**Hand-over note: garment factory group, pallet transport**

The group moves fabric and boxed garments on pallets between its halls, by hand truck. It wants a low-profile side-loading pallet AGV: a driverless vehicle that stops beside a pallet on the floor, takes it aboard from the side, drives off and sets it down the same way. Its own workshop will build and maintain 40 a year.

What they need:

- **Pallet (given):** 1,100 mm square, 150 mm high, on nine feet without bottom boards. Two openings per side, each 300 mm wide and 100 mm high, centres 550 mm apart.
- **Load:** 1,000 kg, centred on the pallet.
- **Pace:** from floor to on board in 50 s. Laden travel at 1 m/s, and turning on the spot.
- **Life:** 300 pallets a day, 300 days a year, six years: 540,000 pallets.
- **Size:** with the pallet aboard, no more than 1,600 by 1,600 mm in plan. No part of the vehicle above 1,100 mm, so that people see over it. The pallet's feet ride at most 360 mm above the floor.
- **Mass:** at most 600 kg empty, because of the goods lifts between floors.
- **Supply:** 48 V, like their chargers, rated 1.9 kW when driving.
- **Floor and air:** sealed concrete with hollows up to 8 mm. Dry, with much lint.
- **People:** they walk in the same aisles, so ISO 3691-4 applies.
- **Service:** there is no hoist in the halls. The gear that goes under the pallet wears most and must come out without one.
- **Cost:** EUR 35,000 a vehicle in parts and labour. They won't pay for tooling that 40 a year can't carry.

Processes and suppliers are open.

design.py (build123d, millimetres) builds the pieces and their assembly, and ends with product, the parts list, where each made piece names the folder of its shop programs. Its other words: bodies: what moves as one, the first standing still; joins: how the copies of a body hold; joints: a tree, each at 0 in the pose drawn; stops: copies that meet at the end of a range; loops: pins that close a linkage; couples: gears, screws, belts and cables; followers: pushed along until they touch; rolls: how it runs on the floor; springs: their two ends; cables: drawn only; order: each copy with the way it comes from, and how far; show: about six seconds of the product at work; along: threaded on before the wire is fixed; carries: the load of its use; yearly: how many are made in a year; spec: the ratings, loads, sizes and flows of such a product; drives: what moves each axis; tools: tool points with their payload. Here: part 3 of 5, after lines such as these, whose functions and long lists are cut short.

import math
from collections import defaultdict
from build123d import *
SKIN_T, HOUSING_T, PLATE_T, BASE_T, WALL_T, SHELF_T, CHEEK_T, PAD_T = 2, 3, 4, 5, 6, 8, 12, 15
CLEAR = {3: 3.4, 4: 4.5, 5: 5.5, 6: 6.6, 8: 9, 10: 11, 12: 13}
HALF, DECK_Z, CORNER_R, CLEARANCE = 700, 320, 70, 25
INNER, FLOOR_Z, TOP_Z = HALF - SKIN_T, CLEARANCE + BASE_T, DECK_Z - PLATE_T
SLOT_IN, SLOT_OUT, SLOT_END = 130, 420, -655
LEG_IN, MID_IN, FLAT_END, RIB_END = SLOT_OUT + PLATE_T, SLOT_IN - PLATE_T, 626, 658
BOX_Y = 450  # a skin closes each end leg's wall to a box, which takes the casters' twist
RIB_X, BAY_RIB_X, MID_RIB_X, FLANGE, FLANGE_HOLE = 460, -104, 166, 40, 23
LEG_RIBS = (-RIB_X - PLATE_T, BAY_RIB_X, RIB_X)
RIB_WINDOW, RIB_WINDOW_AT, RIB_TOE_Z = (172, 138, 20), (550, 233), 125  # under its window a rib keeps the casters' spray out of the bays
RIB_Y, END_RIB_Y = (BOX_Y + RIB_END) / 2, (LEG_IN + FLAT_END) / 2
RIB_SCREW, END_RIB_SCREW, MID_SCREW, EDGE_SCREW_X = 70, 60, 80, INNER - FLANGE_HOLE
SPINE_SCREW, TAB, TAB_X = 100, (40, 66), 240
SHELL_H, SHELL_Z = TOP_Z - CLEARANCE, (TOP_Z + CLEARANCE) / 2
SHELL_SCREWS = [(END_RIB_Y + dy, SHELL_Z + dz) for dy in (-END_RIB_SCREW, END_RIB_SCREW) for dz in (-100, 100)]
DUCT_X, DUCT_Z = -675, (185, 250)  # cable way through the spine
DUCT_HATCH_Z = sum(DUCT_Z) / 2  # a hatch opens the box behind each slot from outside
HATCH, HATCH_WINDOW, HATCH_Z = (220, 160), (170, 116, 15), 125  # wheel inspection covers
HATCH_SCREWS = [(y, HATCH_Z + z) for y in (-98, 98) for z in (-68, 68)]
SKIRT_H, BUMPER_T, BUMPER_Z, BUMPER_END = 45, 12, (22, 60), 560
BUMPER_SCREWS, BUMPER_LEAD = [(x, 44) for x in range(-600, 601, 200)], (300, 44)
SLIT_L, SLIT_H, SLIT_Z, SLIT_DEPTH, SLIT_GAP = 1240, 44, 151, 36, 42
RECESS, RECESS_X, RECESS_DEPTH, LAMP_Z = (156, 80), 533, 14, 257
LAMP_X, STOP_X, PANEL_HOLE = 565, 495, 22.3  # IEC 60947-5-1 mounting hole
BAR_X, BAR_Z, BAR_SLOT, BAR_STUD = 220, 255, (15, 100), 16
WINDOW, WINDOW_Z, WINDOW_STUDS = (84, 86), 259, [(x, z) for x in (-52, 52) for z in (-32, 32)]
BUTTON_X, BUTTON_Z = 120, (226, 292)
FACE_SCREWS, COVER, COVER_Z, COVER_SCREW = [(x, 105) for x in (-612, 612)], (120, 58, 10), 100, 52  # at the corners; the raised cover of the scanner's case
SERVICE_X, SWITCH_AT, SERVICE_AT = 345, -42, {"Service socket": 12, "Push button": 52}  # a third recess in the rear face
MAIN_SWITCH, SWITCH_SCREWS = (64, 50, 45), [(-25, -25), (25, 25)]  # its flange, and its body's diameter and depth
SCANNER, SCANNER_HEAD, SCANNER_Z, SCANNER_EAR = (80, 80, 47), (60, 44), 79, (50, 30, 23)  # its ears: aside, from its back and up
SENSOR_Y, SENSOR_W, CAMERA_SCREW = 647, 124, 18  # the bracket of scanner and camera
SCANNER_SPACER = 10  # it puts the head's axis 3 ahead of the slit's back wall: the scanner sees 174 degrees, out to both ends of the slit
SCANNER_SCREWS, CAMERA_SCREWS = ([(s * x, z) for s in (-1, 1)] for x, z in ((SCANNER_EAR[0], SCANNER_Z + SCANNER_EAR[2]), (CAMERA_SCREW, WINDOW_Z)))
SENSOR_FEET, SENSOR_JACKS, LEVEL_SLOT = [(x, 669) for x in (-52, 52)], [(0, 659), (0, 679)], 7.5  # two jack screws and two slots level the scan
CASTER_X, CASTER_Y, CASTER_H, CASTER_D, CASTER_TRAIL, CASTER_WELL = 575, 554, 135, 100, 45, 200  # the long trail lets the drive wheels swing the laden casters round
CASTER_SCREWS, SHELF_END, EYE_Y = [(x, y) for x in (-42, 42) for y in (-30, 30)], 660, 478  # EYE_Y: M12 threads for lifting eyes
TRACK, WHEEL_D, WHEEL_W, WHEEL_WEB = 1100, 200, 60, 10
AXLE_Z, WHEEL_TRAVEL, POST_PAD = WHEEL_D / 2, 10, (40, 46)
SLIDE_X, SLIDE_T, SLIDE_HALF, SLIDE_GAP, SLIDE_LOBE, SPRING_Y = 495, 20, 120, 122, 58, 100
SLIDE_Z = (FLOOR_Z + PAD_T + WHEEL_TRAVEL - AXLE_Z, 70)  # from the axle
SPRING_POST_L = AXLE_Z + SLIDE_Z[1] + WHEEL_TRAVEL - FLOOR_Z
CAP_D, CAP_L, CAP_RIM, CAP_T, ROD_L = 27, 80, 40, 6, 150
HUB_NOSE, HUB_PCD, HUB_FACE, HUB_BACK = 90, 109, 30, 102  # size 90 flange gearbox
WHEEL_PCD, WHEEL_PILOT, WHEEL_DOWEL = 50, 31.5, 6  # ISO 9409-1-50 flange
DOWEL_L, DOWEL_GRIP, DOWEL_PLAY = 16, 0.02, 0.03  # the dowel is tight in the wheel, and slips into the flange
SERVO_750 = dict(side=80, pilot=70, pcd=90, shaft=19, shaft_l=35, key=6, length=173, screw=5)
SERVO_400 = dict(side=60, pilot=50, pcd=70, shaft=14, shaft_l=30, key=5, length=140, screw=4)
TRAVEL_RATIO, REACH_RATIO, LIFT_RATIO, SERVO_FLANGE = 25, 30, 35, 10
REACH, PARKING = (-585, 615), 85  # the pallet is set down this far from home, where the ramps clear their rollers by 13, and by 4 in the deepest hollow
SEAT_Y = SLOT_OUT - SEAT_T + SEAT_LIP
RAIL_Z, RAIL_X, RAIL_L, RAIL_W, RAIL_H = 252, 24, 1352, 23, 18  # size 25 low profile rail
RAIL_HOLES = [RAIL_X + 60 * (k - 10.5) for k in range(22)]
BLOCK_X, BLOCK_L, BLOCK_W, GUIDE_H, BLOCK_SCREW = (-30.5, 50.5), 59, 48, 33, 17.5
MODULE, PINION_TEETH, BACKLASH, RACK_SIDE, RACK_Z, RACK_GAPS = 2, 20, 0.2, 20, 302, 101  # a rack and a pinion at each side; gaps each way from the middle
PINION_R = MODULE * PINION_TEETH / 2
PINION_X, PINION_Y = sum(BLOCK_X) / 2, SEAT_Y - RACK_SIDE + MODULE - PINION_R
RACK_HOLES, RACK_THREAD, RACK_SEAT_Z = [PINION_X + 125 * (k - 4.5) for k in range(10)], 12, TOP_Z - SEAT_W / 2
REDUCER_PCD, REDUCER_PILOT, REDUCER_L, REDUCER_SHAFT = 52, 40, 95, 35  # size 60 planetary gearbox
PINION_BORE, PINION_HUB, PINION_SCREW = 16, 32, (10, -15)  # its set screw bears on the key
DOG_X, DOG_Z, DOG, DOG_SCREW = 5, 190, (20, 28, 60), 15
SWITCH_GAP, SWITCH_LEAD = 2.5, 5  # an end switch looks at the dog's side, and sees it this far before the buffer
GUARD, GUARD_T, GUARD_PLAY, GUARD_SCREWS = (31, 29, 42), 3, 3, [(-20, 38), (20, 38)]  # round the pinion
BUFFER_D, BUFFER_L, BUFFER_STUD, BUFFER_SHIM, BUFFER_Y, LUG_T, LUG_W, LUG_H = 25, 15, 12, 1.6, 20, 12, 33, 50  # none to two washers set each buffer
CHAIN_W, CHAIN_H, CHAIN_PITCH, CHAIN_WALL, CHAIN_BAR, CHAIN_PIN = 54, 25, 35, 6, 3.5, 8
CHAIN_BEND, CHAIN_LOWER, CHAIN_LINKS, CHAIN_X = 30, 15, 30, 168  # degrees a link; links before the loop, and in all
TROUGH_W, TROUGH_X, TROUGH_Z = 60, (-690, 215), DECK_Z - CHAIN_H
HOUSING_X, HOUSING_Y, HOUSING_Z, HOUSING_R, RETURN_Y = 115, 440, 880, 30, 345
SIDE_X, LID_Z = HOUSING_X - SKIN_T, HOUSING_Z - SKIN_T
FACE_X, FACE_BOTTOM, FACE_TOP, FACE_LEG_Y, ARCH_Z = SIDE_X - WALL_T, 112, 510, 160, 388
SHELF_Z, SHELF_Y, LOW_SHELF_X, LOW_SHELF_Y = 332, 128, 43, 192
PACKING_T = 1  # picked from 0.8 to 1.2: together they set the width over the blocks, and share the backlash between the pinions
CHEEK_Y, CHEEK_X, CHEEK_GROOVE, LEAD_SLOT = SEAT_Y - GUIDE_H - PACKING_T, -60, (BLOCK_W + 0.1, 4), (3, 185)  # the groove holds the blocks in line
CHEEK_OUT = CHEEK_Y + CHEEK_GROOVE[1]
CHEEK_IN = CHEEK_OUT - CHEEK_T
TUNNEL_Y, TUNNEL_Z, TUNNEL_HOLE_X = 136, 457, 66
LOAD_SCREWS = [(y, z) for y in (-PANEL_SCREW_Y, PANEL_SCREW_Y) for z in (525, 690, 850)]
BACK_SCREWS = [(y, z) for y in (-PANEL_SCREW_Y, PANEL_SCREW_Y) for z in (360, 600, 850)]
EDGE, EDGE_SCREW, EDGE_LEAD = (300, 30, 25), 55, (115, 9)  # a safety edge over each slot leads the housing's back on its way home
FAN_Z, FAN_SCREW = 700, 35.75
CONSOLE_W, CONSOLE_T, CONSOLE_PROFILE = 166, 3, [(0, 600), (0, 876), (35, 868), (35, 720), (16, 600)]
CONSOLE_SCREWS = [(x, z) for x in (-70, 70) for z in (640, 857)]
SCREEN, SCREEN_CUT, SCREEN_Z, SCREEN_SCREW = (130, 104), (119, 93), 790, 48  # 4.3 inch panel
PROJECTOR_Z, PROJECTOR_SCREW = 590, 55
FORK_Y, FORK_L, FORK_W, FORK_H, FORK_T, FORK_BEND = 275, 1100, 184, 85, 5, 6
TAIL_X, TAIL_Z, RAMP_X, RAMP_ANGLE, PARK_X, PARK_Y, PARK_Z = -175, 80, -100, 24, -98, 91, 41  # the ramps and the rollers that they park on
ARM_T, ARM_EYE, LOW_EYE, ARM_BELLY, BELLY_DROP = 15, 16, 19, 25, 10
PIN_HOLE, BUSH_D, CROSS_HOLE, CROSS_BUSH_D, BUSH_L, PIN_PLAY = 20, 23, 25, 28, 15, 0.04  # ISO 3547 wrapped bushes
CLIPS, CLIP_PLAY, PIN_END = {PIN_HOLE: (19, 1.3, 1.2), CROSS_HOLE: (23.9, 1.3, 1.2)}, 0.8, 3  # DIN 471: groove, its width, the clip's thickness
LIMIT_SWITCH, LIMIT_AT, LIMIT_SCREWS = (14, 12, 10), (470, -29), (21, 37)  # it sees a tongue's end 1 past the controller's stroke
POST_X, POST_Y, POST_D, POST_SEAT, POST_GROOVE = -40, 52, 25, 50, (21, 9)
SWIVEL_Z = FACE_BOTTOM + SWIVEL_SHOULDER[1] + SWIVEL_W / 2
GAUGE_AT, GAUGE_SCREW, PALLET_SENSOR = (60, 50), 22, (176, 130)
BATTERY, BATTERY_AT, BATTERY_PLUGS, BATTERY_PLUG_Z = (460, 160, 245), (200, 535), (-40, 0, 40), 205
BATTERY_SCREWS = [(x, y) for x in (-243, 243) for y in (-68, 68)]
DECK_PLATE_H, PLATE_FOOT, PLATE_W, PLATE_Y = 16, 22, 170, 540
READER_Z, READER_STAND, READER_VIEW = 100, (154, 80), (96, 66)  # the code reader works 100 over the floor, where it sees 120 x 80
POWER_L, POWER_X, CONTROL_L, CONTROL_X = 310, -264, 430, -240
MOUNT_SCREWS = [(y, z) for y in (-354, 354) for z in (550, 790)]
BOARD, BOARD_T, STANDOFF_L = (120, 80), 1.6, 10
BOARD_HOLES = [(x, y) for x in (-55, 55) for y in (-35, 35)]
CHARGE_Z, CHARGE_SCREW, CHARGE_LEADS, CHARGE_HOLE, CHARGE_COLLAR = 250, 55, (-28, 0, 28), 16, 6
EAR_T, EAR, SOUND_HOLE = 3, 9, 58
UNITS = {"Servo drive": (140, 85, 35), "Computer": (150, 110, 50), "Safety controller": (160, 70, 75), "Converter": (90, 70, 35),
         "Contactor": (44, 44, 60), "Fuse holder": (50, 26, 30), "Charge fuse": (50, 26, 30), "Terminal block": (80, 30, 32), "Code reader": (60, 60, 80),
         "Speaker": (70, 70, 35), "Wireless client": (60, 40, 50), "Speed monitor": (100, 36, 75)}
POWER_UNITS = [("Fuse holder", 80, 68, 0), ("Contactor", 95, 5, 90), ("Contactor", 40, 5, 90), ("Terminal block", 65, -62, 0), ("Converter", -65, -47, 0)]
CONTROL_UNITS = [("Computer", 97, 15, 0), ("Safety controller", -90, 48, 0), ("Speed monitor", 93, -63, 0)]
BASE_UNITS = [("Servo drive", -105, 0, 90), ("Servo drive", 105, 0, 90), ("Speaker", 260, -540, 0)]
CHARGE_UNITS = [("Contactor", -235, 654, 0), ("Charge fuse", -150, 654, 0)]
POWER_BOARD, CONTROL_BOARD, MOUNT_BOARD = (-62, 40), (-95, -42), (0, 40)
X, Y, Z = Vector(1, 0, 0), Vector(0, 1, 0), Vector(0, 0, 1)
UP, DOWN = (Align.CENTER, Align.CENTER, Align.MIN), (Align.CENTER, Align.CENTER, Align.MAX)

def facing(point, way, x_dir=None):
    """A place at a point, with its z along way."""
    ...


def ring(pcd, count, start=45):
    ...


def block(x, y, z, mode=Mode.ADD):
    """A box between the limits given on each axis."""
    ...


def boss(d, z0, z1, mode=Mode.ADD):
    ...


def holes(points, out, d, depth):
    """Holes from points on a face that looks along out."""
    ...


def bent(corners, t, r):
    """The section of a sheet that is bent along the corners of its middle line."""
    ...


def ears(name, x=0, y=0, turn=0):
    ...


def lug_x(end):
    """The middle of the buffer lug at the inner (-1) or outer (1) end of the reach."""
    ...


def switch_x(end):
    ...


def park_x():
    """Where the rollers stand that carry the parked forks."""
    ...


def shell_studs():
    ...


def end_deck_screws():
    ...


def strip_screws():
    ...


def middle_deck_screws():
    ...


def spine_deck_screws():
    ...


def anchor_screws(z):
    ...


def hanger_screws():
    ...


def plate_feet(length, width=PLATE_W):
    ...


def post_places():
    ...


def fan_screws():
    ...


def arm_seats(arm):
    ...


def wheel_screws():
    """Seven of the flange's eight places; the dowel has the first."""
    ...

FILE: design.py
# Electric parts

def make_unit(name):
    """A cased unit on two ears, with a row of sockets on top."""
    length, width, height = UNITS[name]
    with BuildPart() as p:
        with BuildSketch():
            RectangleRounded(length + 4 * EAR - 4, min(width, 24), 5)
        extrude(amount=EAR_T)
        with BuildSketch():
            if name in ("Contactor", "Speaker"):
                Circle(length / 2)
            else:
                RectangleRounded(length, width, 3)
        extrude(amount=height - 8)
        holes([(x, y, EAR_T) for x, y in ears(name)], Z, CLEAR[4], EAR_T)
        with Locations(*((x, 0, height - 8) for x in sockets(name))):
            Box(14, 16, 8, align=UP)
        if name in ("Servo drive", "Computer", "Converter"):
            with Locations(*((0, s * y, height - 8) for s in (-1, 1) for y in range(16, width // 2 - 2, 7))):
                Box(length - 12, 2, 6, align=UP)  # cooling fins
        if name == "Speaker":
            Cone(SOUND_HOLE / 2, 8, 8, align=UP, mode=Mode.SUBTRACT)  # its cone faces the floor
    return p.part


def sockets(name):
    count = max(UNITS[name][0] // 20 - (name == "Speaker") * 2, 1)
    return [20 * (k - (count - 1) / 2) for k in range(count)]


def make_battery():
    length, width, _ = BATTERY
    with BuildPart() as p:
        Box(*BATTERY, align=UP)
        fillet(p.edges().filter_by(lambda e: e.center().Z > 1), 5)
        with BuildSketch():
            RectangleRounded(length + 48, width, 5)
        extrude(amount=EAR_T)
        holes([(x, y, EAR_T) for x, y in BATTERY_SCREWS], Z, CLEAR[6], EAR_T)
        with Locations(*((-length / 2, y, BATTERY_PLUG_Z) for y in BATTERY_PLUGS)):
            Box(32, 24, 30)  # keyed, shrouded sockets: minus, charge and plus
    return p.part


def panel_body(depth):
    boss(22, -12, 0)
    boss(20, -depth, -12)


def make_lamp():
    with BuildPart() as p:
        boss(50, 0, 15)
        fillet(p.edges().sort_by(Axis.Z)[-1], 8)
        panel_body(35)
    return p.part


def make_stop_button():
    with BuildPart() as p:
        boss(40, 15, 27)
        fillet(p.edges().sort_by(Axis.Z)[-1], 7)
        boss(29, 0, 8)
        boss(20, 8, 15)
        panel_body(45)
    return p.part


def make_push_button():
    with BuildPart() as p:
        boss(36, 0, 8)
        chamfer(p.edges().sort_by(Axis.Z)[-1], 2)
        boss(24, 8, 11)
        panel_body(35)
    return p.part


def make_key_switch():
    with BuildPart() as p:
        boss(36, 0, 8)
        boss(18, 8, 11)
        block((-1, 1), (-4, 4), (5, 11), Mode.SUBTRACT)
        panel_body(35)
    return p.part


def make_main_switch():
    flange, body, depth = MAIN_SWITCH
    with BuildPart() as p:
        with BuildSketch():
            RectangleRounded(flange, flange, 5)
        extrude(amount=8)
        boss(body, -depth, 13)
        with BuildSketch(Plane.XY.offset(13)):
            SlotOverall(body - 2, 12, rotation=90)  # its handle
        extrude(amount=12)
        holes([(6, 14, 19)], X, 7, 12)  # for a padlock
        holes([(x, y, 0) for x, y in SWITCH_SCREWS], -Z, 4, 7)
    return p.part


def make_service_socket():
    with BuildPart() as p:
        boss(30, 0, 4)
        boss(26, 4, 18)  # its cap
        chamfer(p.edges().sort_by(Axis.Z)[-1], 2)
        panel_body(30)
    return p.part


def make_back_edge():
    """Its carrier lies on z = 0."""
    with BuildPart() as p:
        Box(*EDGE, align=UP)
        fillet(p.edges().filter_by(Axis.X).group_by(Axis.Z)[-1], 8)
        with Locations((-EDGE_LEAD[0], 0)):
            boss(EDGE_LEAD[1], -PLATE_T, 0)  # the sleeve of its leads
        holes([(s * EDGE_SCREW, 0, 0) for s in (-1, 1)], -Z, 4, 7)
    return p.part


def make_limit_switch():
    """It looks along -x from its face at x = 0."""
    length, width, height = LIMIT_SWITCH
    with BuildPart() as p:
        block((0, length), (-width / 2, width / 2), (0, height))
        block((0, LIMIT_SCREWS[1] + 6), (-width / 2, width / 2), (0, EAR_T))
        holes([(x, 0, EAR_T) for x in LIMIT_SCREWS], Z, CLEAR[4], EAR_T)
    return p.part


def make_light_bar():
    """Its flange lies on z = 0; the lens looks along -z."""
    with BuildPart() as p:
        with BuildSketch():
            RectangleRounded(2 * BAR_STUD + 14, BAR_SLOT[1] + 10, 4)
        extrude(amount=EAR_T)
        with BuildSketch(Plane.XY.offset(-SKIN_T)):
            RectangleRounded(BAR_SLOT[0] - 1, BAR_SLOT[1] - 1, 4)
        extrude(amount=14)
        with BuildSketch(Plane.XY.offset(-SKIN_T)):
            with Locations((0, BAR_SLOT[1] / 2 - 7)):
                RectangleRounded(BAR_SLOT[0] - 1, 13, 4)  # the cap at its foot
        extrude(amount=-2)
        holes([(s * BAR_STUD, 0, EAR_T) for s in (-1, 1)], Z, CLEAR[4], EAR_T)
    return p.part


def make_bumper():
    mid = HALF + BUMPER_T / 2
    with BuildPart() as p:
        extrude(Plane.XY.offset(BUMPER_Z[0]) * bent([(-mid, -BUMPER_END), (-mid, -mid), (mid, -mid), (mid, -BUMPER_END)], BUMPER_T, CORNER_R), amount=BUMPER_Z[1] - BUMPER_Z[0])
        outer = lambda c: max(abs(c.X), abs(c.Y)) > mid + 1 or abs(c.X) > HALF - CORNER_R and (Vector(abs(c.X), -c.Y) - Vector(1, 1) * (HALF - CORNER_R)).length > CORNER_R + BUMPER_T - 1 and c.Y < CORNER_R - HALF
        fillet([e for e in p.edges() if e.length > 50 and outer(e @ 0.5)], 7)
        holes([(x, -HALF - BUMPER_T, z) for x, z in BUMPER_SCREWS], -Y, 8.5, BUMPER_T - 4)
        holes([(x, -HALF, z) for x, z in BUMPER_SCREWS], Y, CLEAR[4], BUMPER_T)
    return p.part


def make_scanner():
    """It stands on z = 0, its back on y = 0."""
    (width, depth, height), (x, y, z) = SCANNER, SCANNER_EAR
    with BuildPart() as p:
        block((-width / 2, width / 2), (-depth, 0), (0, height))
        fillet(p.edges().filter_by(Axis.Z), 4)
        block((-x - 8, x + 8), (-y - 8, -y), (z - 15, z + 15))
        with Locations((0, -depth / 2, height)):
            Cylinder(SCANNER_HEAD[0] / 2, SCANNER_HEAD[1], align=UP)
        holes([(s * x, -y, z) for s in (-1, 1)], Y, 4, 8)
    return p.part


def make_camera():
    with BuildPart() as p:
        block((-35, 35), (-38, 0), (-30, 30))
        fillet(p.edges().filter_by(Axis.Y), 6)
        with Locations(facing((0, -38, 12), -Y), facing((0, -38, -14), -Y)):
            Cylinder(10, 6, align=UP)
        holes([(s * CAMERA_SCREW, 0, 0) for s in (-1, 1)], Y, 4, 8)
    return p.part


def make_barrel_sensor():
    """M12 x 1; it looks along +z from its face at z = 0."""
    with BuildPart() as p:
        boss(12, -30, 0)
        boss(9, -40, -30)
    return p.part


def make_height_sensor():
    with BuildPart() as p:
        block((-GAUGE_SCREW - 6, GAUGE_SCREW + 6), (-10, 10), (0, EAR_T))
        block((-15, 15), (-10, 10), (0, 30))
        holes([(s * GAUGE_SCREW, 0, EAR_T) for s in (-1, 1)], Z, CLEAR[4], EAR_T)
        holes([(s * 6, 0, 30) for s in (-1, 1)], Z, 8, 1)
    return p.part


def make_touch_panel():
    """Its back is on z = 0."""
    depth = CONSOLE_PROFILE[2][0]
    with BuildPart() as p:
        Box(SCREEN_CUT[0] - 1, SCREEN_CUT[1] - 1, depth, align=UP)
        with BuildSketch(Plane.XY.offset(depth)):
            RectangleRounded(*SCREEN, 4)
        extrude(amount=5)
        block((-50, 50), (-31, 33), (depth + 3, depth + 5), Mode.SUBTRACT)
        holes([(s * SCREEN_SCREW, 0, 0) for s in (-1, 1)], -Z, 4, 8)
    return p.part


def make_display():
    depth = CONSOLE_PROFILE[2][0]
    with BuildPart() as p:
        block((-50, 50), (-31, 33), (depth + 3, depth + 4.5))
    return p.part


def make_projector():
    with BuildPart() as p:
        Box(CONSOLE_W - 10, 18, 15, align=UP)
        fillet(p.edges().group_by(Axis.Z)[-1], 4)
        holes([(s * PROJECTOR_SCREW, 0, 0) for s in (-1, 1)], -Z, 4, 8)
    return p.part

def make_fan():
    with BuildPart() as p:
        with BuildSketch():
            RectangleRounded(80, 80, 5)
            Circle(38, mode=Mode.SUBTRACT)
            Circle(16)
            with PolarLocations(27, 7):
                Rectangle(26, 3)
        extrude(amount=25)
        with BuildSketch(Plane.XY.offset(25)):
            for r in (31, 23.5):
                Circle(r + 1)
                Circle(r - 1, mode=Mode.SUBTRACT)
        extrude(amount=-2)  # finger guard
        holes([(x, y, 0) for x, y in ring(2 * math.hypot(FAN_SCREW, FAN_SCREW), 4)], -Z, 4, 8)
    return p.part


def make_charge_contacts():
    with BuildPart() as p:
        with BuildSketch():
            RectangleRounded(2 * CHARGE_SCREW + 20, 50, 5)
        extrude(amount=4)
        with Locations(*((x, 0, 4) for x in CHARGE_LEADS[::2])):
            Box(32, 40, 3, align=UP)
        with Locations(*((x, 0) for x in CHARGE_LEADS)):
            Cylinder(CHARGE_HOLE / 2 - 0.5, CHARGE_COLLAR, align=DOWN)  # insulating collars round the two poles' leads and the dock switch's
        holes([(s * CHARGE_SCREW, 0, 4) for s in (-1, 1)], Z, CLEAR[4], 4)
    return p.part


# Where each copy goes, in the order of assembly

PLACES, BODIES, JOINS, ORDER = defaultdict(list), defaultdict(list), [], []
JOINTS, LOOPS, COUPLES, FOLLOWERS, STOPS, SPRINGS, DRIVES, WHEELS, TOOLS, CHAIN = ([] for _ in range(10))
HERE, ABOUT = Location(), Rot(Z=180)
ENDS, SIDES = {"front": HERE, "rear": ABOUT}, {"front": -1, "rear": 1}


def new(piece, body, place):
    PLACES[piece].append(place)
    BODIES[body].append(name := f"{piece}-{len(PLACES[piece])}")
    return name


def toward(frame, way):
    return (Rot(*frame.orientation) * Pos(way)).position


def step(steps, names, way, travel=None):
    """One step of assembly: from a way over a travel, or along a path of straight moves."""
    how = {"from": way, "travel": travel} if travel else {"path": way} if way else {}
    steps.append({"put": names, **how})
    return names


def fit(steps, piece, body, places, way=None, travel=None):
    return step(steps, [new(piece, body, place) for place in places], way, travel)


def fit_one(steps, piece, body, place, way=None, travel=None):
    return fit(steps, piece, body, [place], way, travel)[0]


def fit_unit(steps, parts, way=None, travel=None):
    return step(steps, [new(*part) for part in parts], way, travel)


def fit_group(steps, name, inner, way, travel=None):
    steps.append({"group": name, "steps": inner})
    step(steps, ["@" + name], way, travel)


def fasten(steps, piece, body, points, out, frame=HERE, travel=40):
    """Screws or nuts at points of a frame, put in from the side out; in steel they are set with medium threadlocker."""
    return fit(steps, piece, body, [frame * facing(p, out) for p in points], toward(frame, out), travel)


def join(kind, name, *others):
    JOINS.extend([name, other, kind] for other in others)


def joint(name, kind, on, at, axis, moves=None, **more):
    JOINTS.append({"name": name, "type": kind, "on": on, "moves": moves or name, "at": at, "axis": axis, **more})


def press_in(steps, piece, body, sheet, points, way, out, frame=HERE):
    """Studs or clinch nuts that point along way, pressed into a sheet from the side out."""
    join("press", sheet, *fit(steps, piece, body, [frame * facing(p, way) for p in points], toward(frame, out), 20))


def fit_box(steps, body, frame, name, x, y, turn, sheet=None):
    """A cased unit, screwed to the base plate or held on studs in a sheet."""
    spots = ears(name, x, y, turn)
    if sheet:
        press_in(steps, "Stud M4", body, sheet, [(*spot, -SKIN_T) for spot in spots], Z, -Z, frame)
    fit_one(steps, name, body, frame * Pos(x, y) * Rot(Z=turn), toward(frame, Z), 320)
    fasten(steps, "Nut M4" if sheet else "Button screw M4x8", body, [(*spot, EAR_T) for spot in spots], Z, frame)


def electrical_plate(piece, body, frame, top, units, board):
    steps = []
    plate = fit_one(steps, piece, body, frame)
    posts = [(board[0] + x, board[1] + y, top - SKIN_T) for x, y in BOARD_HOLES]
    press_in(steps, "Standoff", body, plate, posts, Z, -Z, frame)
    fit_one(steps, "IO board", body, frame * Pos(*board, top - SKIN_T + STANDOFF_L), toward(frame, Z), 30)
    fasten(steps, "Button screw M3x6", body, [(x, y, z + STANDOFF_L + BOARD_T) for x, y, z in posts], Z, frame)
    for unit in units:
        fit_box(steps, body, frame * Pos(Z=top), *unit, plate)
    return steps


def fit_servo(steps, watts, body, rotor, face, travel):
    """A servo on its gearbox, whose keyed hub takes its shaft."""
    sizes, screw = (SERVO_750, "Cap screw M5x20") if watts == 750 else (SERVO_400, "Cap screw M4x20")
    motor = fit_unit(steps, [(f"Servo {watts} W", body, face), (f"Servo {watts} W rotor", rotor, face)], toward(face, Z), travel)
    fasten(steps, screw, body, [(x, y, SERVO_FLANGE) for x, y in ring(sizes["pcd"], 4)], Z, face, travel)
    joint(rotor, "hinge", body, face.position, toward(face, Z))
    return motor


def fit_barrel_sensor(steps, piece, body, face, wall):
    """An M12 x 1 sensor with a lock nut behind; wall: how far the plate's back lies behind its face."""
    fit_one(steps, piece, body, face, toward(face, Z), 45)
    fit_one(steps, "Lock nut M12", body, face * facing((0, 0, -wall), -Z), toward(face, -Z), 42 - wall)


def weld_frame():
    """In one set-up of the welded frame the seats of rails and racks are then milled with an angle head, the post pads are reamed,
    and the threads for decks, shells and hatches are drilled and tapped. Seams under decks and shells are dressed flush."""
    def plate(piece, place, way, *to):
        join("weld", name := fit_one(ORDER, piece, "frame", place, way, 320), *to)
        return name

    base, pads = fit_one(ORDER, "Base plate", "frame", Pos(Z=CLEARANCE)), {}
    inner = {end: plate("Middle wall", Pos(Y=s * (SLOT_IN - PLATE_T / 2)), Z, base) for end, s in SIDES.items()}
    outer = {end: plate(piece, Pos(Y=SIDES[end] * (SLOT_OUT + PLATE_T / 2)), Z, base) for end, piece in (("front", "Rail wall"), ("rear", "Rack wall"))}
    skins = {end: plate(f"{end.title()} skin", HERE, Z, base, outer[end]) for end in SIDES}
    closers = [plate("Slot end", Pos(SLOT_END, s * FORK_Y), Z, base, inner[end], outer[end]) for end, s in SIDES.items()]
    spine = plate("Spine", Pos(X=-INNER), -X, base, *inner.values(), *outer.values(), *skins.values(), *closers)
    plate("Middle end", Pos(X=INNER) * ABOUT, Z, base, *inner.values())
    for (end, turn), s in zip(ENDS.items(), (-1, 1)):
        plate("Middle rib", turn * Pos(X=MID_RIB_X), Z, base, *inner.values())
        ribs = [plate("Leg rib", turn * ABOUT * Pos(x, RIB_Y), Z, base, skins[end]) for x in LEG_RIBS]
        closer = plate("End rib", Pos(INNER, s * END_RIB_Y) * ABOUT, Z, base, outer[end], skins[end])
        for side, outside in ((-1, spine), (1, closer)):
            shelf = Pos(Z=CASTER_H + SHELF_T / 2) * Rot(Z=90 - 90 * side) * Rot(X=0 if s == side else 180)
            plate("Caster shelf", shelf, Y * s, ribs[1 + s * side], skins[end], outside)
            plate("Buffer lug", Pos(lug_x(side), s * SLOT_OUT, DOG_Z) * Rot(Z=90 + 90 * s), Z, outer[end])
            pads[side] = plate("Post pad", Pos(side * SLIDE_X, s * SPRING_Y, FLOOR_Z) * Rot(Z=90 - 90 * s), Z, base, inner[end])
        plate("Rail seat", facing((RAIL_X, s * SLOT_OUT, RAIL_Z), -Y * s, X * s), Z, outer[end])
        plate("Rack seat", facing((PINION_X, s * SLOT_OUT, RACK_SEAT_Z), -Y * s, X * s), Z, outer[end])
        plate("Skirt bar", turn * Pos(Y=-INNER), Z, base)
        plate("Deck tab", Pos(TAB_X, 0, TOP_Z) * Rot(Z=90 - 90 * s), Z, inner[end])
    return pads, {(side, s): plate("Park lug", Pos(park_x(), side * FORK_Y + s * (PARK_Y + ARM_T / 2), PARK_Z) * Rot(X=90 + 90 * s), Z, closer, base)
                  for side, closer in zip((-1, 1), closers) for s in (-1, 1)}


def fit_grommets():
    """Those in the outer slot walls go in through the spine's hatches."""
    for s in (-1, 1):
        for piece, y, out in (("Skin grommet", BOX_Y, 1), ("Plate grommet", SLOT_IN, -1)):
            fit(ORDER, piece, "frame", [facing((DUCT_X, s * y, z), -Y * s, Z) for z in DUCT_Z], Y * s * out, 15)
        for z in DUCT_Z:
            fit_one(ORDER, "Plate grommet", "frame", facing((DUCT_X, s * LEG_IN, z), -Y * s, Z), [Y * s * (FORK_Y - LEG_IN), Z * (DUCT_HATCH_Z - z), -X * 60])
    for turn in ENDS.values():
        fit(ORDER, "Edge trim", "frame", [turn * facing((x, *RIB_WINDOW_AT), X) for x in LEG_RIBS], toward(turn, -X), 15)


def fit_park_rollers(lugs):
    rollers = {}
    for end, side in (("front", -1), ("rear", 1)):
        for s, hand in ((-1, "near"), (1, "far")):
            body, eye = f"{end} {hand} park roller", facing((park_x(), side * FORK_Y + s * PARK_Y, PARK_Z), Y * s)
            join("press", fit_one(ORDER, "Bush", "frame", eye, -Y * s, 20), lugs[side, s])
            rollers[side] = fit_one(ORDER, "Track roller", body, eye, -Y * s, 30)
            fit_one(ORDER, "Circlip", body, eye * Pos(Z=ARM_T + CLIP_PLAY), Y * s, 20)
            joint(body, "hinge", "frame", (eye * Pos(Z=ARM_T / 2)).position, Y)
    return rollers


def fit_casters():
    for end, s in (("front", -1), ("rear", 1)):
        for side, t in (("left", -1), ("right", 1)):
            swivel, wheels, foot = f"{end} {side} caster", f"{end} {side} caster wheels", Pos(t * CASTER_X, s * CASTER_Y)
            axle = foot * facing((0, CASTER_TRAIL, CASTER_D / 2), X)
            parts = fit_unit(ORDER, [("Caster plate", "frame", foot), ("Caster fork", swivel, foot), ("Caster wheels", wheels, axle)], -Z, 140)
            fasten(ORDER, "Cap screw M8x16", "frame", [(x, y, CASTER_H - 8) for x, y in CASTER_SCREWS], -Z, foot, 150)
            joint(swivel, "hinge", "frame", (foot * Pos(Z=CASTER_H - 15)).position, Z)
            joint(wheels, "hinge", swivel, axle.position, X)
            WHEELS.append([wheels, parts[2]])


def fit_wheel_spring(slide, at):
    """It stands on the slide, and a nut draws its cap down on the post. Two, of 655 N each, and the drive's weight put 1430 N on the wheel."""
    seat, post = AXLE_Z + SLIDE_Z[1], FLOOR_Z + SPRING_POST_L
    top = post + CAP_L
    fasten(ORDER, "Tie rod", "frame", [(0, 0, post + ROD_L - 18)], Z, at, 180)
    spring = fit_one(ORDER, "Wheel spring", slide, at * Pos(Z=seat), Z, 180)
    cap = fit_one(ORDER, "Spring cap", "frame", at * facing((0, 0, top), -Z), Z, 180)
    fasten(ORDER, "Nut M8", "frame", [(0, 0, top + CAP_T)], Z, at, 80)
    SPRINGS.append({"copy": spring, "from": [slide, (at * Pos(Z=seat)).position], "to": ["frame", (at * Pos(Z=top)).position]})
    return cap


def fit_drive(side, turn, pad):
    slide, wheel, rotor, steps = f"{side} wheel slide", f"{side} wheel", f"{side} wheel rotor", []
    out, axis, posts = toward(turn, X), turn * facing((SLIDE_X, 0, AXLE_Z), X), [turn * Pos(SLIDE_X, s * SPRING_Y) for s in (-1, 1)]
    face = axis * facing((0, 0, -HUB_BACK), -Z, Y)
    fit(ORDER, "Spring post", "frame", [post * Pos(Z=FLOOR_Z + SPRING_POST_L / 2) for post in posts], Z, 300)
    fasten(ORDER, "Button screw M8x20", "frame", [(SLIDE_X, s * SPRING_Y, CLEARANCE) for s in (-1, 1)], -Z, turn)

    carrier = fit_one(steps, "Wheel slide", slide, turn * Pos(SLIDE_X, 0, AXLE_Z))
    for z, way in ((SLIDE_Z[0], -Z), (SLIDE_Z[1] - BUSH_L, Z)):
        join("press", carrier, *fit(steps, "Bush", slide, [post * Pos(Z=AXLE_Z + z) for post in posts], way, 20))
    gearbox = fit_unit(steps, [("Wheel gearbox", slide, axis), ("Wheel gearbox input", rotor, face), ("Wheel gearbox output", wheel, axis)], -out, 110)
    fasten(steps, "Cap screw M5x20", slide, [(x, y, -7) for x, y in ring(HUB_PCD, 8, 22.5)], -Z, axis, 130)
    motor = fit_servo(steps, 750, slide, rotor, face, 200)
    # The dowel is pressed into the loose wheel until it meets the anvil under the web, so the gearbox's bearings take none of the force.
    pinned = []
    hub, tyre = fit_unit(pinned, [("Wheel hub", wheel, axis * Pos(Z=HUB_FACE)), ("Wheel tyre", wheel, turn * facing((TRACK / 2, 0, AXLE_Z), X))])
    join("press", fit_one(pinned, "Dowel", wheel, axis * Pos(WHEEL_PCD / 2, 0, HUB_FACE + WHEEL_WEB - DOWEL_L), -out, 20), hub)
    fit_group(steps, f"{side} pinned wheel", pinned, out, 30)
    fasten(steps, "Cap screw M6x20", wheel, [(x, y, HUB_FACE + WHEEL_WEB) for x, y in wheel_screws()], Z, axis, 70)
    fit_group(ORDER, f"{side} drive", steps, Z, 330)
    caps = [fit_wheel_spring(slide, post) for post in posts]

    # The floor holds the slide against its springs; it droops only into a hollow.
    joint(slide, "slide", "frame", (posts[0] * Pos(Z=AXLE_Z)).position, Z, range=[-WHEEL_TRAVEL, WHEEL_TRAVEL], holds_by="load")
    joint(wheel, "hinge", slide, (axis * Pos(Z=HUB_FACE)).position, X)
    STOPS.extend([{"joint": slide, "at": -WHEEL_TRAVEL, "between": [carrier, pad]}, {"joint": slide, "at": WHEEL_TRAVEL, "between": [carrier, caps[0]]}])
    COUPLES.append({"follows": rotor, "drive": wheel, "ratio": -TRAVEL_RATIO * round(out.X), "between": gearbox[1:], "unit": True})
    # 2.39 N m rated and 7.2 peak at 3000 rpm, through 25:1 at 90 %. The 2.5 N m brake holds 690 N at the tyre, which grips to 860 N at a friction of 0.6:
    # laden, the vehicle stops straight at 1.1 m/s2, in 0.7 m from 1.2 m/s, and the pallet stays where it is.
    # It travels only with the pallet on the deck and the forks parked off the floor: their rollers stand across its way.
    DRIVES.append({"joint": wheel, "by": motor, "rated": 54, "peak": 160, "speed": 690, "brake": True})
    WHEELS.append([wheel, tyre])


def end_switch(end):
    return facing((switch_x(end), -CHEEK_OUT - DOG[1] - SWITCH_GAP, DOG_Z), Y)


def rail_place(side):
    return facing((0, side * SEAT_Y, RAIL_Z), -Y * side)


def fit_guides():
    racks, buffers = {}, {}
    for s in (-1, 1):
        fit_one(ORDER, "Rail", "frame", rail_place(s) * Pos(X=RAIL_X), [-Y * s * 30, Z * 100])
        fasten(ORDER, "Cap screw M6x16", "frame", [(x, 0, RAIL_H - 9) for x in RAIL_HOLES], Z, rail_place(s))
        for end in (-1, 1):
            lug = facing((lug_x(end) - end * LUG_T / 2, s * (SLOT_OUT - BUFFER_Y), DOG_Z), -X * end, Z)
            fit_one(ORDER, "Washer M6", "frame", lug, -X * end, 20)
            buffers[s, end] = fit_one(ORDER, "Buffer", "frame", lug * Pos(Z=BUFFER_SHIM), -X * end, 20)
            if s < 0:
                fit_barrel_sensor(ORDER, "End switch", "frame", end_switch(end), LEG_IN + end_switch(end).position.Y)
        racks[s] = fit_one(ORDER, "Rack", "frame", Pos(PINION_X, s * SEAT_Y, RACK_Z) * Rot(Z=90 + 90 * s), Z, 40)
        fasten(ORDER, "Cap screw M6x20", "frame", [(x, s * LEG_IN, RACK_Z) for x in RACK_HOLES], Y * s, travel=60)
    return racks, buffers


def fit_body_electrics():
    for unit in BASE_UNITS:
        fit_box(ORDER, "frame", Pos(Z=FLOOR_Z), *unit)
    steps, stand = [], Pos(Z=FLOOR_Z) * Rot(Z=90)
    fit_box(steps, "frame", stand * Pos(Z=READER_Z - FLOOR_Z), "Code reader", 0, 0, 0, fit_one(steps, "Reader stand", "frame", stand))
    fit_group(ORDER, "code reader", steps, Z, 300)
    fasten(ORDER, "Button screw M5x8", "frame", [(x, y, SKIN_T) for x, y in plate_feet(*READER_STAND)], Z, stand, 300)
    for piece, at, length, units, board in (("Power plate", Pos(POWER_X, PLATE_Y, FLOOR_Z), POWER_L, POWER_UNITS, POWER_BOARD), ("Control plate", Pos(CONTROL_X, -PLATE_Y, FLOOR_Z), CONTROL_L, CONTROL_UNITS, CONTROL_BOARD)):
        fit_group(ORDER, piece.lower(), electrical_plate(piece, "frame", at, DECK_PLATE_H, units, board), Z, 300)
        fasten(ORDER, "Button screw M5x8", "frame", [(x, y, SKIN_T) for x, y in plate_feet(length)], Z, at, 300)
    for unit in CHARGE_UNITS:
        fit_box(ORDER, "frame", Pos(Z=FLOOR_Z), *unit)
    for turn in ENDS.values():
        fit_one(ORDER, "Sensor bracket", "frame", turn, Z, 300)
        fasten(ORDER, "Button screw M5x8", "frame", [(x, -y, FLOOR_Z + HOUSING_T) for x, y in SENSOR_FEET], Z, turn, 300)
        fasten(ORDER, "Set screw M4x6", "frame", [(x, -y, FLOOR_Z + 6) for x, y in SENSOR_JACKS], Z, turn)
        fasten(ORDER, "Spacer", "frame", [(x, -SENSOR_Y, z) for x, z in SCANNER_SCREWS], -Y, turn)
        fit_one(ORDER, "Scanner", "frame", turn * Pos(0, SCANNER_EAR[1] - SENSOR_Y - SCANNER_SPACER, SCANNER_Z), toward(turn, -Y), 100)
        fit_one(ORDER, "Camera", "frame", turn * Pos(0, -SENSOR_Y, WINDOW_Z), toward(turn, -Y), 80)
        for screw, spots in (("Cap screw M4x20", SCANNER_SCREWS), ("Button screw M4x10", CAMERA_SCREWS)):
            fasten(ORDER, screw, "frame", [(x, HOUSING_T - SENSOR_Y, z) for x, z in spots], Y, turn)
    fit_one(ORDER, "Battery", "frame", bay := Pos(*BATTERY_AT, FLOOR_Z), Z, 300)
    fasten(ORDER, "Button screw M6x8", "frame", [(x, y, EAR_T) for x, y in BATTERY_SCREWS], Z, bay, 300)
    side = facing((-INNER, 0, CHARGE_Z), -X)
    fit_one(ORDER, "Charge contacts", "frame", side, -X, 20)
    fasten(ORDER, "Button screw M4x8", "frame", [(s * CHARGE_SCREW, 0, 4) for s in (-1, 1)], Z, side)


def recess_place(turn, x):
    return turn * facing((x, RECESS_DEPTH - HALF + 2 * SKIN_T, LAMP_Z), -Y, X * math.copysign(1, x))


def fit_service(steps):
    """The battery's main switch, the socket for a charger or a rescue pack, and the button that releases the brakes: on the rear face, clear of any pallet."""
    tray = recess_place(ABOUT, SERVICE_X)
    fit_unit(steps, [(piece, "frame", tray * Pos(x, 0, SKIN_T)) for piece, x in {"Main switch": SWITCH_AT, **SERVICE_AT}.items()], Y, 80)
    fasten(steps, "Button screw M4x8", "frame", [(SWITCH_AT + x, y, 0) for x, y in SWITCH_SCREWS], -Z, tray, 300)
    fasten(steps, "Panel nut", "frame", [(x, 0, 0) for x in SERVICE_AT.values()], -Z, tray, 300)


def fit_hatch(place):
    fit_one(ORDER, "Wheel hatch", "frame", place * Pos(X=INNER), toward(place, X), 20)
    fasten(ORDER, "Button screw M4x8", "frame", [(HALF, y, z) for y, z in HATCH_SCREWS], X, place)


def fit_shell(end, turn):
    steps, out = [], toward(turn, -Y)
    shell = fit_one(steps, "Rear shell" if end == "rear" else "End shell", "frame", turn)
    for s in (-1, 1):
        join("weld", fit_one(steps, "Shell corner", "frame", turn * Pos(Z=SHELL_Z) * Rot(Y=90 - 90 * s), toward(turn, X * s), 30), shell)
        join("weld", fit_one(steps, "Slit liner", "frame", turn * facing((s * (FLAT_END + SLIT_GAP) / 2, -INNER, SLIT_Z), Y), -out, 300), shell)  # TIG stitches
        join("weld", fit_one(steps, "Lamp recess", "frame", recess_place(turn, s * RECESS_X), -out, 300), shell)
    if end == "rear":
        join("weld", fit_one(steps, "Service recess", "frame", recess_place(turn, SERVICE_X), -out, 300), shell)
        fit_service(steps)
    press_in(steps, "Stud M4", "frame", shell, [(x, -HALF, z) for x, z in shell_studs()], Y, -Y, turn)
    press_in(steps, "Clinch nut", "frame", shell, [(s * COVER_SCREW, -INNER, COVER_Z) for s in (-1, 1)], Y, Y, turn)
    fit_one(steps, "Window", "frame", turn * facing((0, -INNER, WINDOW_Z), Y), -out, 300)
    fit(steps, "Light bar", "frame", [turn * facing((s * BAR_X, -INNER, BAR_Z), Y) for s in (-1, 1)], -out, 300)
    fasten(steps, "Nut M4", "frame", [(x, (EAR_T if z == BAR_Z else SKIN_T) - INNER, z) for x, z in shell_studs()], Y, turn, 300)
    recess = RECESS_DEPTH + SKIN_T - HALF
    devices = [(piece, (s * x, recess, LAMP_Z)) for s in (-1, 1) for piece, x in (("Lamp", LAMP_X), ("Stop button", STOP_X))]
    devices += [(piece, (BUTTON_X, -HALF, z)) for piece, z in zip(("Push button", "Key switch" if end == "rear" else "Push button"), BUTTON_Z)]
    fit_unit(steps, [(piece, "frame", turn * facing(at, -Y)) for piece, at in devices], out, 80)
    fasten(steps, "Panel nut", "frame", [(x, y + SKIN_T, z) for _, (x, y, z) in devices], Y, turn, 300)
    fit_group(ORDER, f"{end} shell", steps, out, 300)
    for s in (-1, 1):
        fasten(ORDER, "Button screw M4x8", "frame", [(s * HALF, -y, z) for y, z in SHELL_SCREWS], X * s, turn)
    fit_one(ORDER, "Scanner cover", "frame", turn * facing((0, -HALF, COVER_Z), -Y), out, 20)
    fasten(ORDER, "Button screw M4x10", "frame", [(s * COVER_SCREW, -HALF - PLATE_T, COVER_Z) for s in (-1, 1)], -Y, turn)
    fasten(ORDER, "Button screw M4x8", "frame", [(x, -HALF, z) for x, z in FACE_SCREWS], -Y, turn)
    fit_one(ORDER, "Bumper", "frame", turn, out, 170)
    fasten(ORDER, "Button screw M4x10", "frame", [(x, -HALF - 4, z) for x, z in BUMPER_SCREWS], -Y, turn)
    fit_hatch(turn)
    fit_hatch(Pos(0, SIDES[end] * FORK_Y, DUCT_HATCH_Z - HATCH_Z) * ABOUT)  # the cable way takes the same cover as the wheels
    fit_one(ORDER, "End deck", "frame", turn * Pos(Z=TOP_Z), Z, 30)
    fasten(ORDER, "Flat screw M4x10", "frame", [(x, y, DECK_Z) for x, y in end_deck_screws()], Z, turn)


def fit_middle_deck():
    steps, strips = [], [Pos(0, s * MID_SCREW, TOP_Z) for s in (-1, 1)]
    trough = fit_one(steps, "Chain trough", "frame", HERE)
    join("weld", trough, *fit(steps, "Deck strip", "frame", strips, Z, 20))
    press_in(steps, "Clinch nut", "frame", trough, anchor_screws(TROUGH_Z - SKIN_T), -Z, -Z)
    fit_group(ORDER, "trough", steps, Z, 50)
    for strip in strips:
        fasten(ORDER, "Flat screw M4x10", "frame", [(x, y, PLATE_T) for x, y in strip_screws()], Z, strip)
    for piece, y, screws in (("Middle deck", 0, middle_deck_screws()), *(("Spine deck", s * FORK_Y, spine_deck_screws()) for s in (-1, 1))):
        fit_one(ORDER, piece, "frame", panel := Pos(0, y, TOP_Z), Z, 30)
        fasten(ORDER, "Flat screw M4x10", "frame", [(*spot, PLATE_T) for spot in screws], Z, panel)


def chain_bends(reach):
    """The angle at each pin of the cable chain; its loop rolls half as far as the carriage."""
    first = CHAIN_LOWER - reach / CHAIN_PITCH / 2
    return {f"chain link {k}": CHAIN_BEND * max(0, min(1, k + 1 - first, first + 180 / CHAIN_BEND - k)) for k in range(1, CHAIN_LINKS + 1)}


def fit_chain():
    place, before = Pos(CHAIN_X, 0, TROUGH_Z + CHAIN_H / 2) * Rot(Y=180), "frame"
    fit_one(ORDER, "Chain anchor", before, place, Z, 50)
    fasten(ORDER, "Button screw M4x8", before, anchor_screws(TROUGH_Z + CHAIN_BAR), Z)
    for k, (link, bend) in enumerate(chain_bends(0).items(), 1):
        place, last = place * Pos(X=CHAIN_PITCH) * Rot(Y=bend), k == CHAIN_LINKS
        # The links are sprung open to snap over each other's pins; the chain comes joined
        ORDER.append({"put": [new("Chain end" if last else "Chain link", link, place)], "in_place": "opened"})
        swing = [0, 2] if k == 1 else [-10, CHAIN_BEND] if last else [-2, CHAIN_BEND + 2]  # the anchor locks the first link
        joint(link, "hinge", before, place.position, Y, range=[a - bend for a in swing], limp=k > 1)
        CHAIN.append((link, place, bend))
        before = link
    LOOPS.extend({"between": [link, "carriage"], "at": Vector(p) - Z * PLATE_T / 2, "axis": Z} for p in hanger_screws())


def pinion_place(side):
    return Pos(PINION_X, side * PINION_Y, SHELF_Z) * Rot(Z=90 - 90 * side)


def fit_reach_drive(steps, end, side, rack):
    shaft, rotor, foot = f"{end} pinion", f"{end} reach rotor", pinion_place(side)
    top = Pos(foot.position + Z * REDUCER_L)
    pinion = fit_one(steps, "Pinion", shaft, foot, [-Z * 5, -Y * side * 60, -Z * 250])
    gearbox = fit_unit(steps, [("Reach gearbox", "carriage", foot), ("Reach gearbox input", rotor, top), ("Reach gearbox output", shaft, foot)], Z, 600)
    fasten(steps, "Cap screw M5x16", "carriage", [(x, y, -SHELF_T) for x, y in ring(REDUCER_PCD, 4)], -Z, foot, 250)
    fasten(steps, "Set screw M5x6", shaft, [(0, -PINION_SCREW[0] - 6, PINION_SCREW[1])], -Y, foot)
    motor = fit_servo(steps, 400, "carriage", rotor, top, 500)
    joint(shaft, "hinge", "carriage", foot.position, Z)
    COUPLES.append({"follows": shaft, "drive": "reach", "ratio": side * math.degrees(1 / PINION_R), "between": [pinion, rack], "unit": True})
    COUPLES.append({"follows": rotor, "drive": shaft, "ratio": REACH_RATIO, "between": gearbox[1:], "unit": True})
    return motor


def fit_carriage(racks, buffers):
    steps, shelves, lower, bearings = [], {}, {}, {}

    def plate(piece, place, way, *to):
        join("weld", name := fit_one(steps, piece, "carriage", place, way, 260), *to)
        return name

    face = fit_one(steps, "Carriage face", "carriage", Pos(X=FACE_X))
    for s, upright, piece in ((-1, "Carriage cheek", "Front shelf"), (1, "Pinion cheek", "Rear shelf")):
        flip, turn = Rot(X=90 - 90 * s), Pos(X=(1 - s) * (HOUSING_X + POST_X)) * Rot(Z=90 - 90 * s)
        side = plate(upright, Pos(Y=s * CHEEK_OUT), -X, face)
        lower[s] = plate("Lower shelf", Pos(Z=FACE_BOTTOM + PAD_T / 2) * turn, -X, face, side)
        shelves[s] = plate(piece, Pos(Z=SHELF_Z - SHELF_T / 2) * flip, -X, face, side)
    plate("Chain tunnel", HERE, -X, face, *shelves.values())
    ends = {-1: plate("Console end", HERE, Z, face, shelves[-1]), 1: plate("Fan end", ABOUT, Z, face, shelves[1])}
    for s, sheet in ends.items():
        for side, screws in ((1, LOAD_SCREWS), (-1, BACK_SCREWS)):
            press_in(steps, "Clinch nut", "carriage", sheet, [(side * (SIDE_X - HOUSING_T), y, z) for y, z in screws if y * s > 0], -X * side, -X * side)
        press_in(steps, "Stud M5", "carriage", sheet, [(-SIDE_X, y, z) for y, z in MOUNT_SCREWS if y * s > 0], X, -X)

    for end, s in SIDES.items():
        for x, y in post_places():
            centre = Pos(x, s * y, SWIVEL_Z)
            outer_ring, _ = fit_unit(steps, [("Swivel ring", "carriage", centre), ("Swivel ball", f"{end} swivels", centre)], [Z * 30, -X * 250])
            bush = fit_one(steps, "Post bush", "carriage", Pos(x, s * y, SHELF_Z), Z, 560)
            join("press", outer_ring, lower[s])
            join("press", bush, shelves[s])
            if s * (y - FORK_Y) > 0:
                bearings[s] = lower[s], bush
        fit_one(steps, "Shelf grommet", "carriage", Pos(LEAD_SLOT[0], s * LEAD_SLOT[1], SHELF_Z - SHELF_T), Z, 560)
        fit_barrel_sensor(steps, "Photo sensor", "carriage", facing((SIDE_X + 1, s * PALLET_SENSOR[0], PALLET_SENSOR[1]), X), WALL_T + 1)

    motors = [fit_reach_drive(steps, end, s, racks[s]) for end, s in SIDES.items()]

    inside = HOUSING_T - HOUSING_Y
    fit_one(steps, "Console", "carriage", Pos(Y=-HOUSING_Y), -Y, 20)
    fasten(steps, "Tapping screw", "carriage", [(x, inside, z) for x, z in CONSOLE_SCREWS], Y)
    screen = facing((0, -HOUSING_Y, SCREEN_Z), -Y)
    join("glue", *fit_unit(steps, [("Touch panel", "carriage", screen), ("Display", "carriage", screen)], -Y, 60))  # bonded as sold
    fit_one(steps, "Line projector", "carriage", facing((0, -HOUSING_Y, PROJECTOR_Z), -Y), -Y, 60)
    fasten(steps, "Button screw M4x10", "carriage", [(s * x, inside, z) for s in (-1, 1) for x, z in ((SCREEN_SCREW, SCREEN_Z), (PROJECTOR_SCREW, PROJECTOR_Z))], Y)
    fit_one(steps, "Fan", "carriage", facing((0, -inside, FAN_Z), -Y), Z, 250)
    fasten(steps, "Button screw M4x10", "carriage", [(x, -HOUSING_Y, z) for x, z in fan_screws()], -Y, ABOUT)

    fit_group(ORDER, "carriage", steps, Z, 400)
    fasten(ORDER, "Shoulder screw", CHAIN[-1][0], [(x, y, TUNNEL_Z - 0.1) for x, y, _ in hanger_screws()], Z, travel=450)
    for s in (-1, 1):
        fit(ORDER, "Rail block", "carriage", [rail_place(s) * Pos(X=x) for x in BLOCK_X], X, 800)
        fit_one(ORDER, "Block packing", "carriage", Pos(0, s * (CHEEK_Y + PACKING_T / 2), RAIL_Z), X, 800)
        fit(ORDER, "Cap screw M6x16", "carriage", [facing((x, s * CHEEK_IN, RAIL_Z + t * BLOCK_SCREW), -Y * s) for x in BLOCK_X for t in (-1, 1)], [-Y * s * 40, -X * 300, Z * 700])
        dog = fit_one(ORDER, "Stop dog", "carriage", Pos(DOG_X, s * CHEEK_OUT, DOG_Z) * Rot(Z=90 - 90 * s), -Z, 250)
        fasten(ORDER, "Cap screw M6x20", "carriage", [(DOG_X, s * CHEEK_IN, DOG_Z + t * DOG_SCREW) for t in (-1, 1)], -Y * s)
        fit_one(ORDER, "Pinion guard", "carriage", pinion_place(s) * Pos(Z=-SHELF_T) * ABOUT, [-Y * s * 60, -Z * 330])
        fasten(ORDER, "Button screw M4x10", "carriage", [(x, -y, -SHELF_T - PLATE_T) for x, y in GUARD_SCREWS], -Z, pinion_place(s), 330)
    STOPS.extend({"joint": "reach", "at": at, "between": [dog, buffers[1, end]]} for at, end in zip(REACH, (-1, 1)))
    joint("reach", "slide", "frame", (0, SEAT_Y - RAIL_H / 2, RAIL_Z), X, "carriage", range=REACH)
    # The two servos run as a gantry, the front one following the rear one's encoder, so the pinions and not the blocks hold the carriage square; 0.5 mm of skew stops both.
    # Each gives 1700 N rated and 4950 peak: 1.27 N m at 3000 rpm, through 30:1 at 90 % to a 20 mm pitch radius. Inward each one is held to 3200 N, outward to 850:
    # a snagged fork then puts 180 MPa in its cheek and 8.4 kN on a block.
    # Drawing the loaded forks in takes 600 N in all, and parking them, which the controller allows only once they are shut, 1600, even out of a hollow.
    DRIVES.append({"joint": "reach", "by": motors[1], "rated": 1700 * len(motors), "peak": 3200 * len(motors), "speed": 200, "brake": True})
    return bearings


def bushed_arm(piece, arm, body, place):
    steps = []
    plate = fit_one(steps, piece, body, place)
    for centre, d in arm_seats(arm):
        join("press", plate, fit_one(steps, "Bush" if d == BUSH_D else "Cross bush", body, place * facing(centre - Y * ARM_T / 2, Y), Y, 20))
    return steps


def fit_pin(steps, piece, clip, body, place, half):
    """A pin across the fork, with a circlip at each end."""
    held = fit_one(steps, piece, body, place * facing((0, 0, 0), Y), Y, 200)
    for s in (-1, 1):
        join("clamp", fit_one(steps, clip, body, place * facing((0, s * (half + CLIP_PLAY), 0), Y * s), Y * s, 20), held)
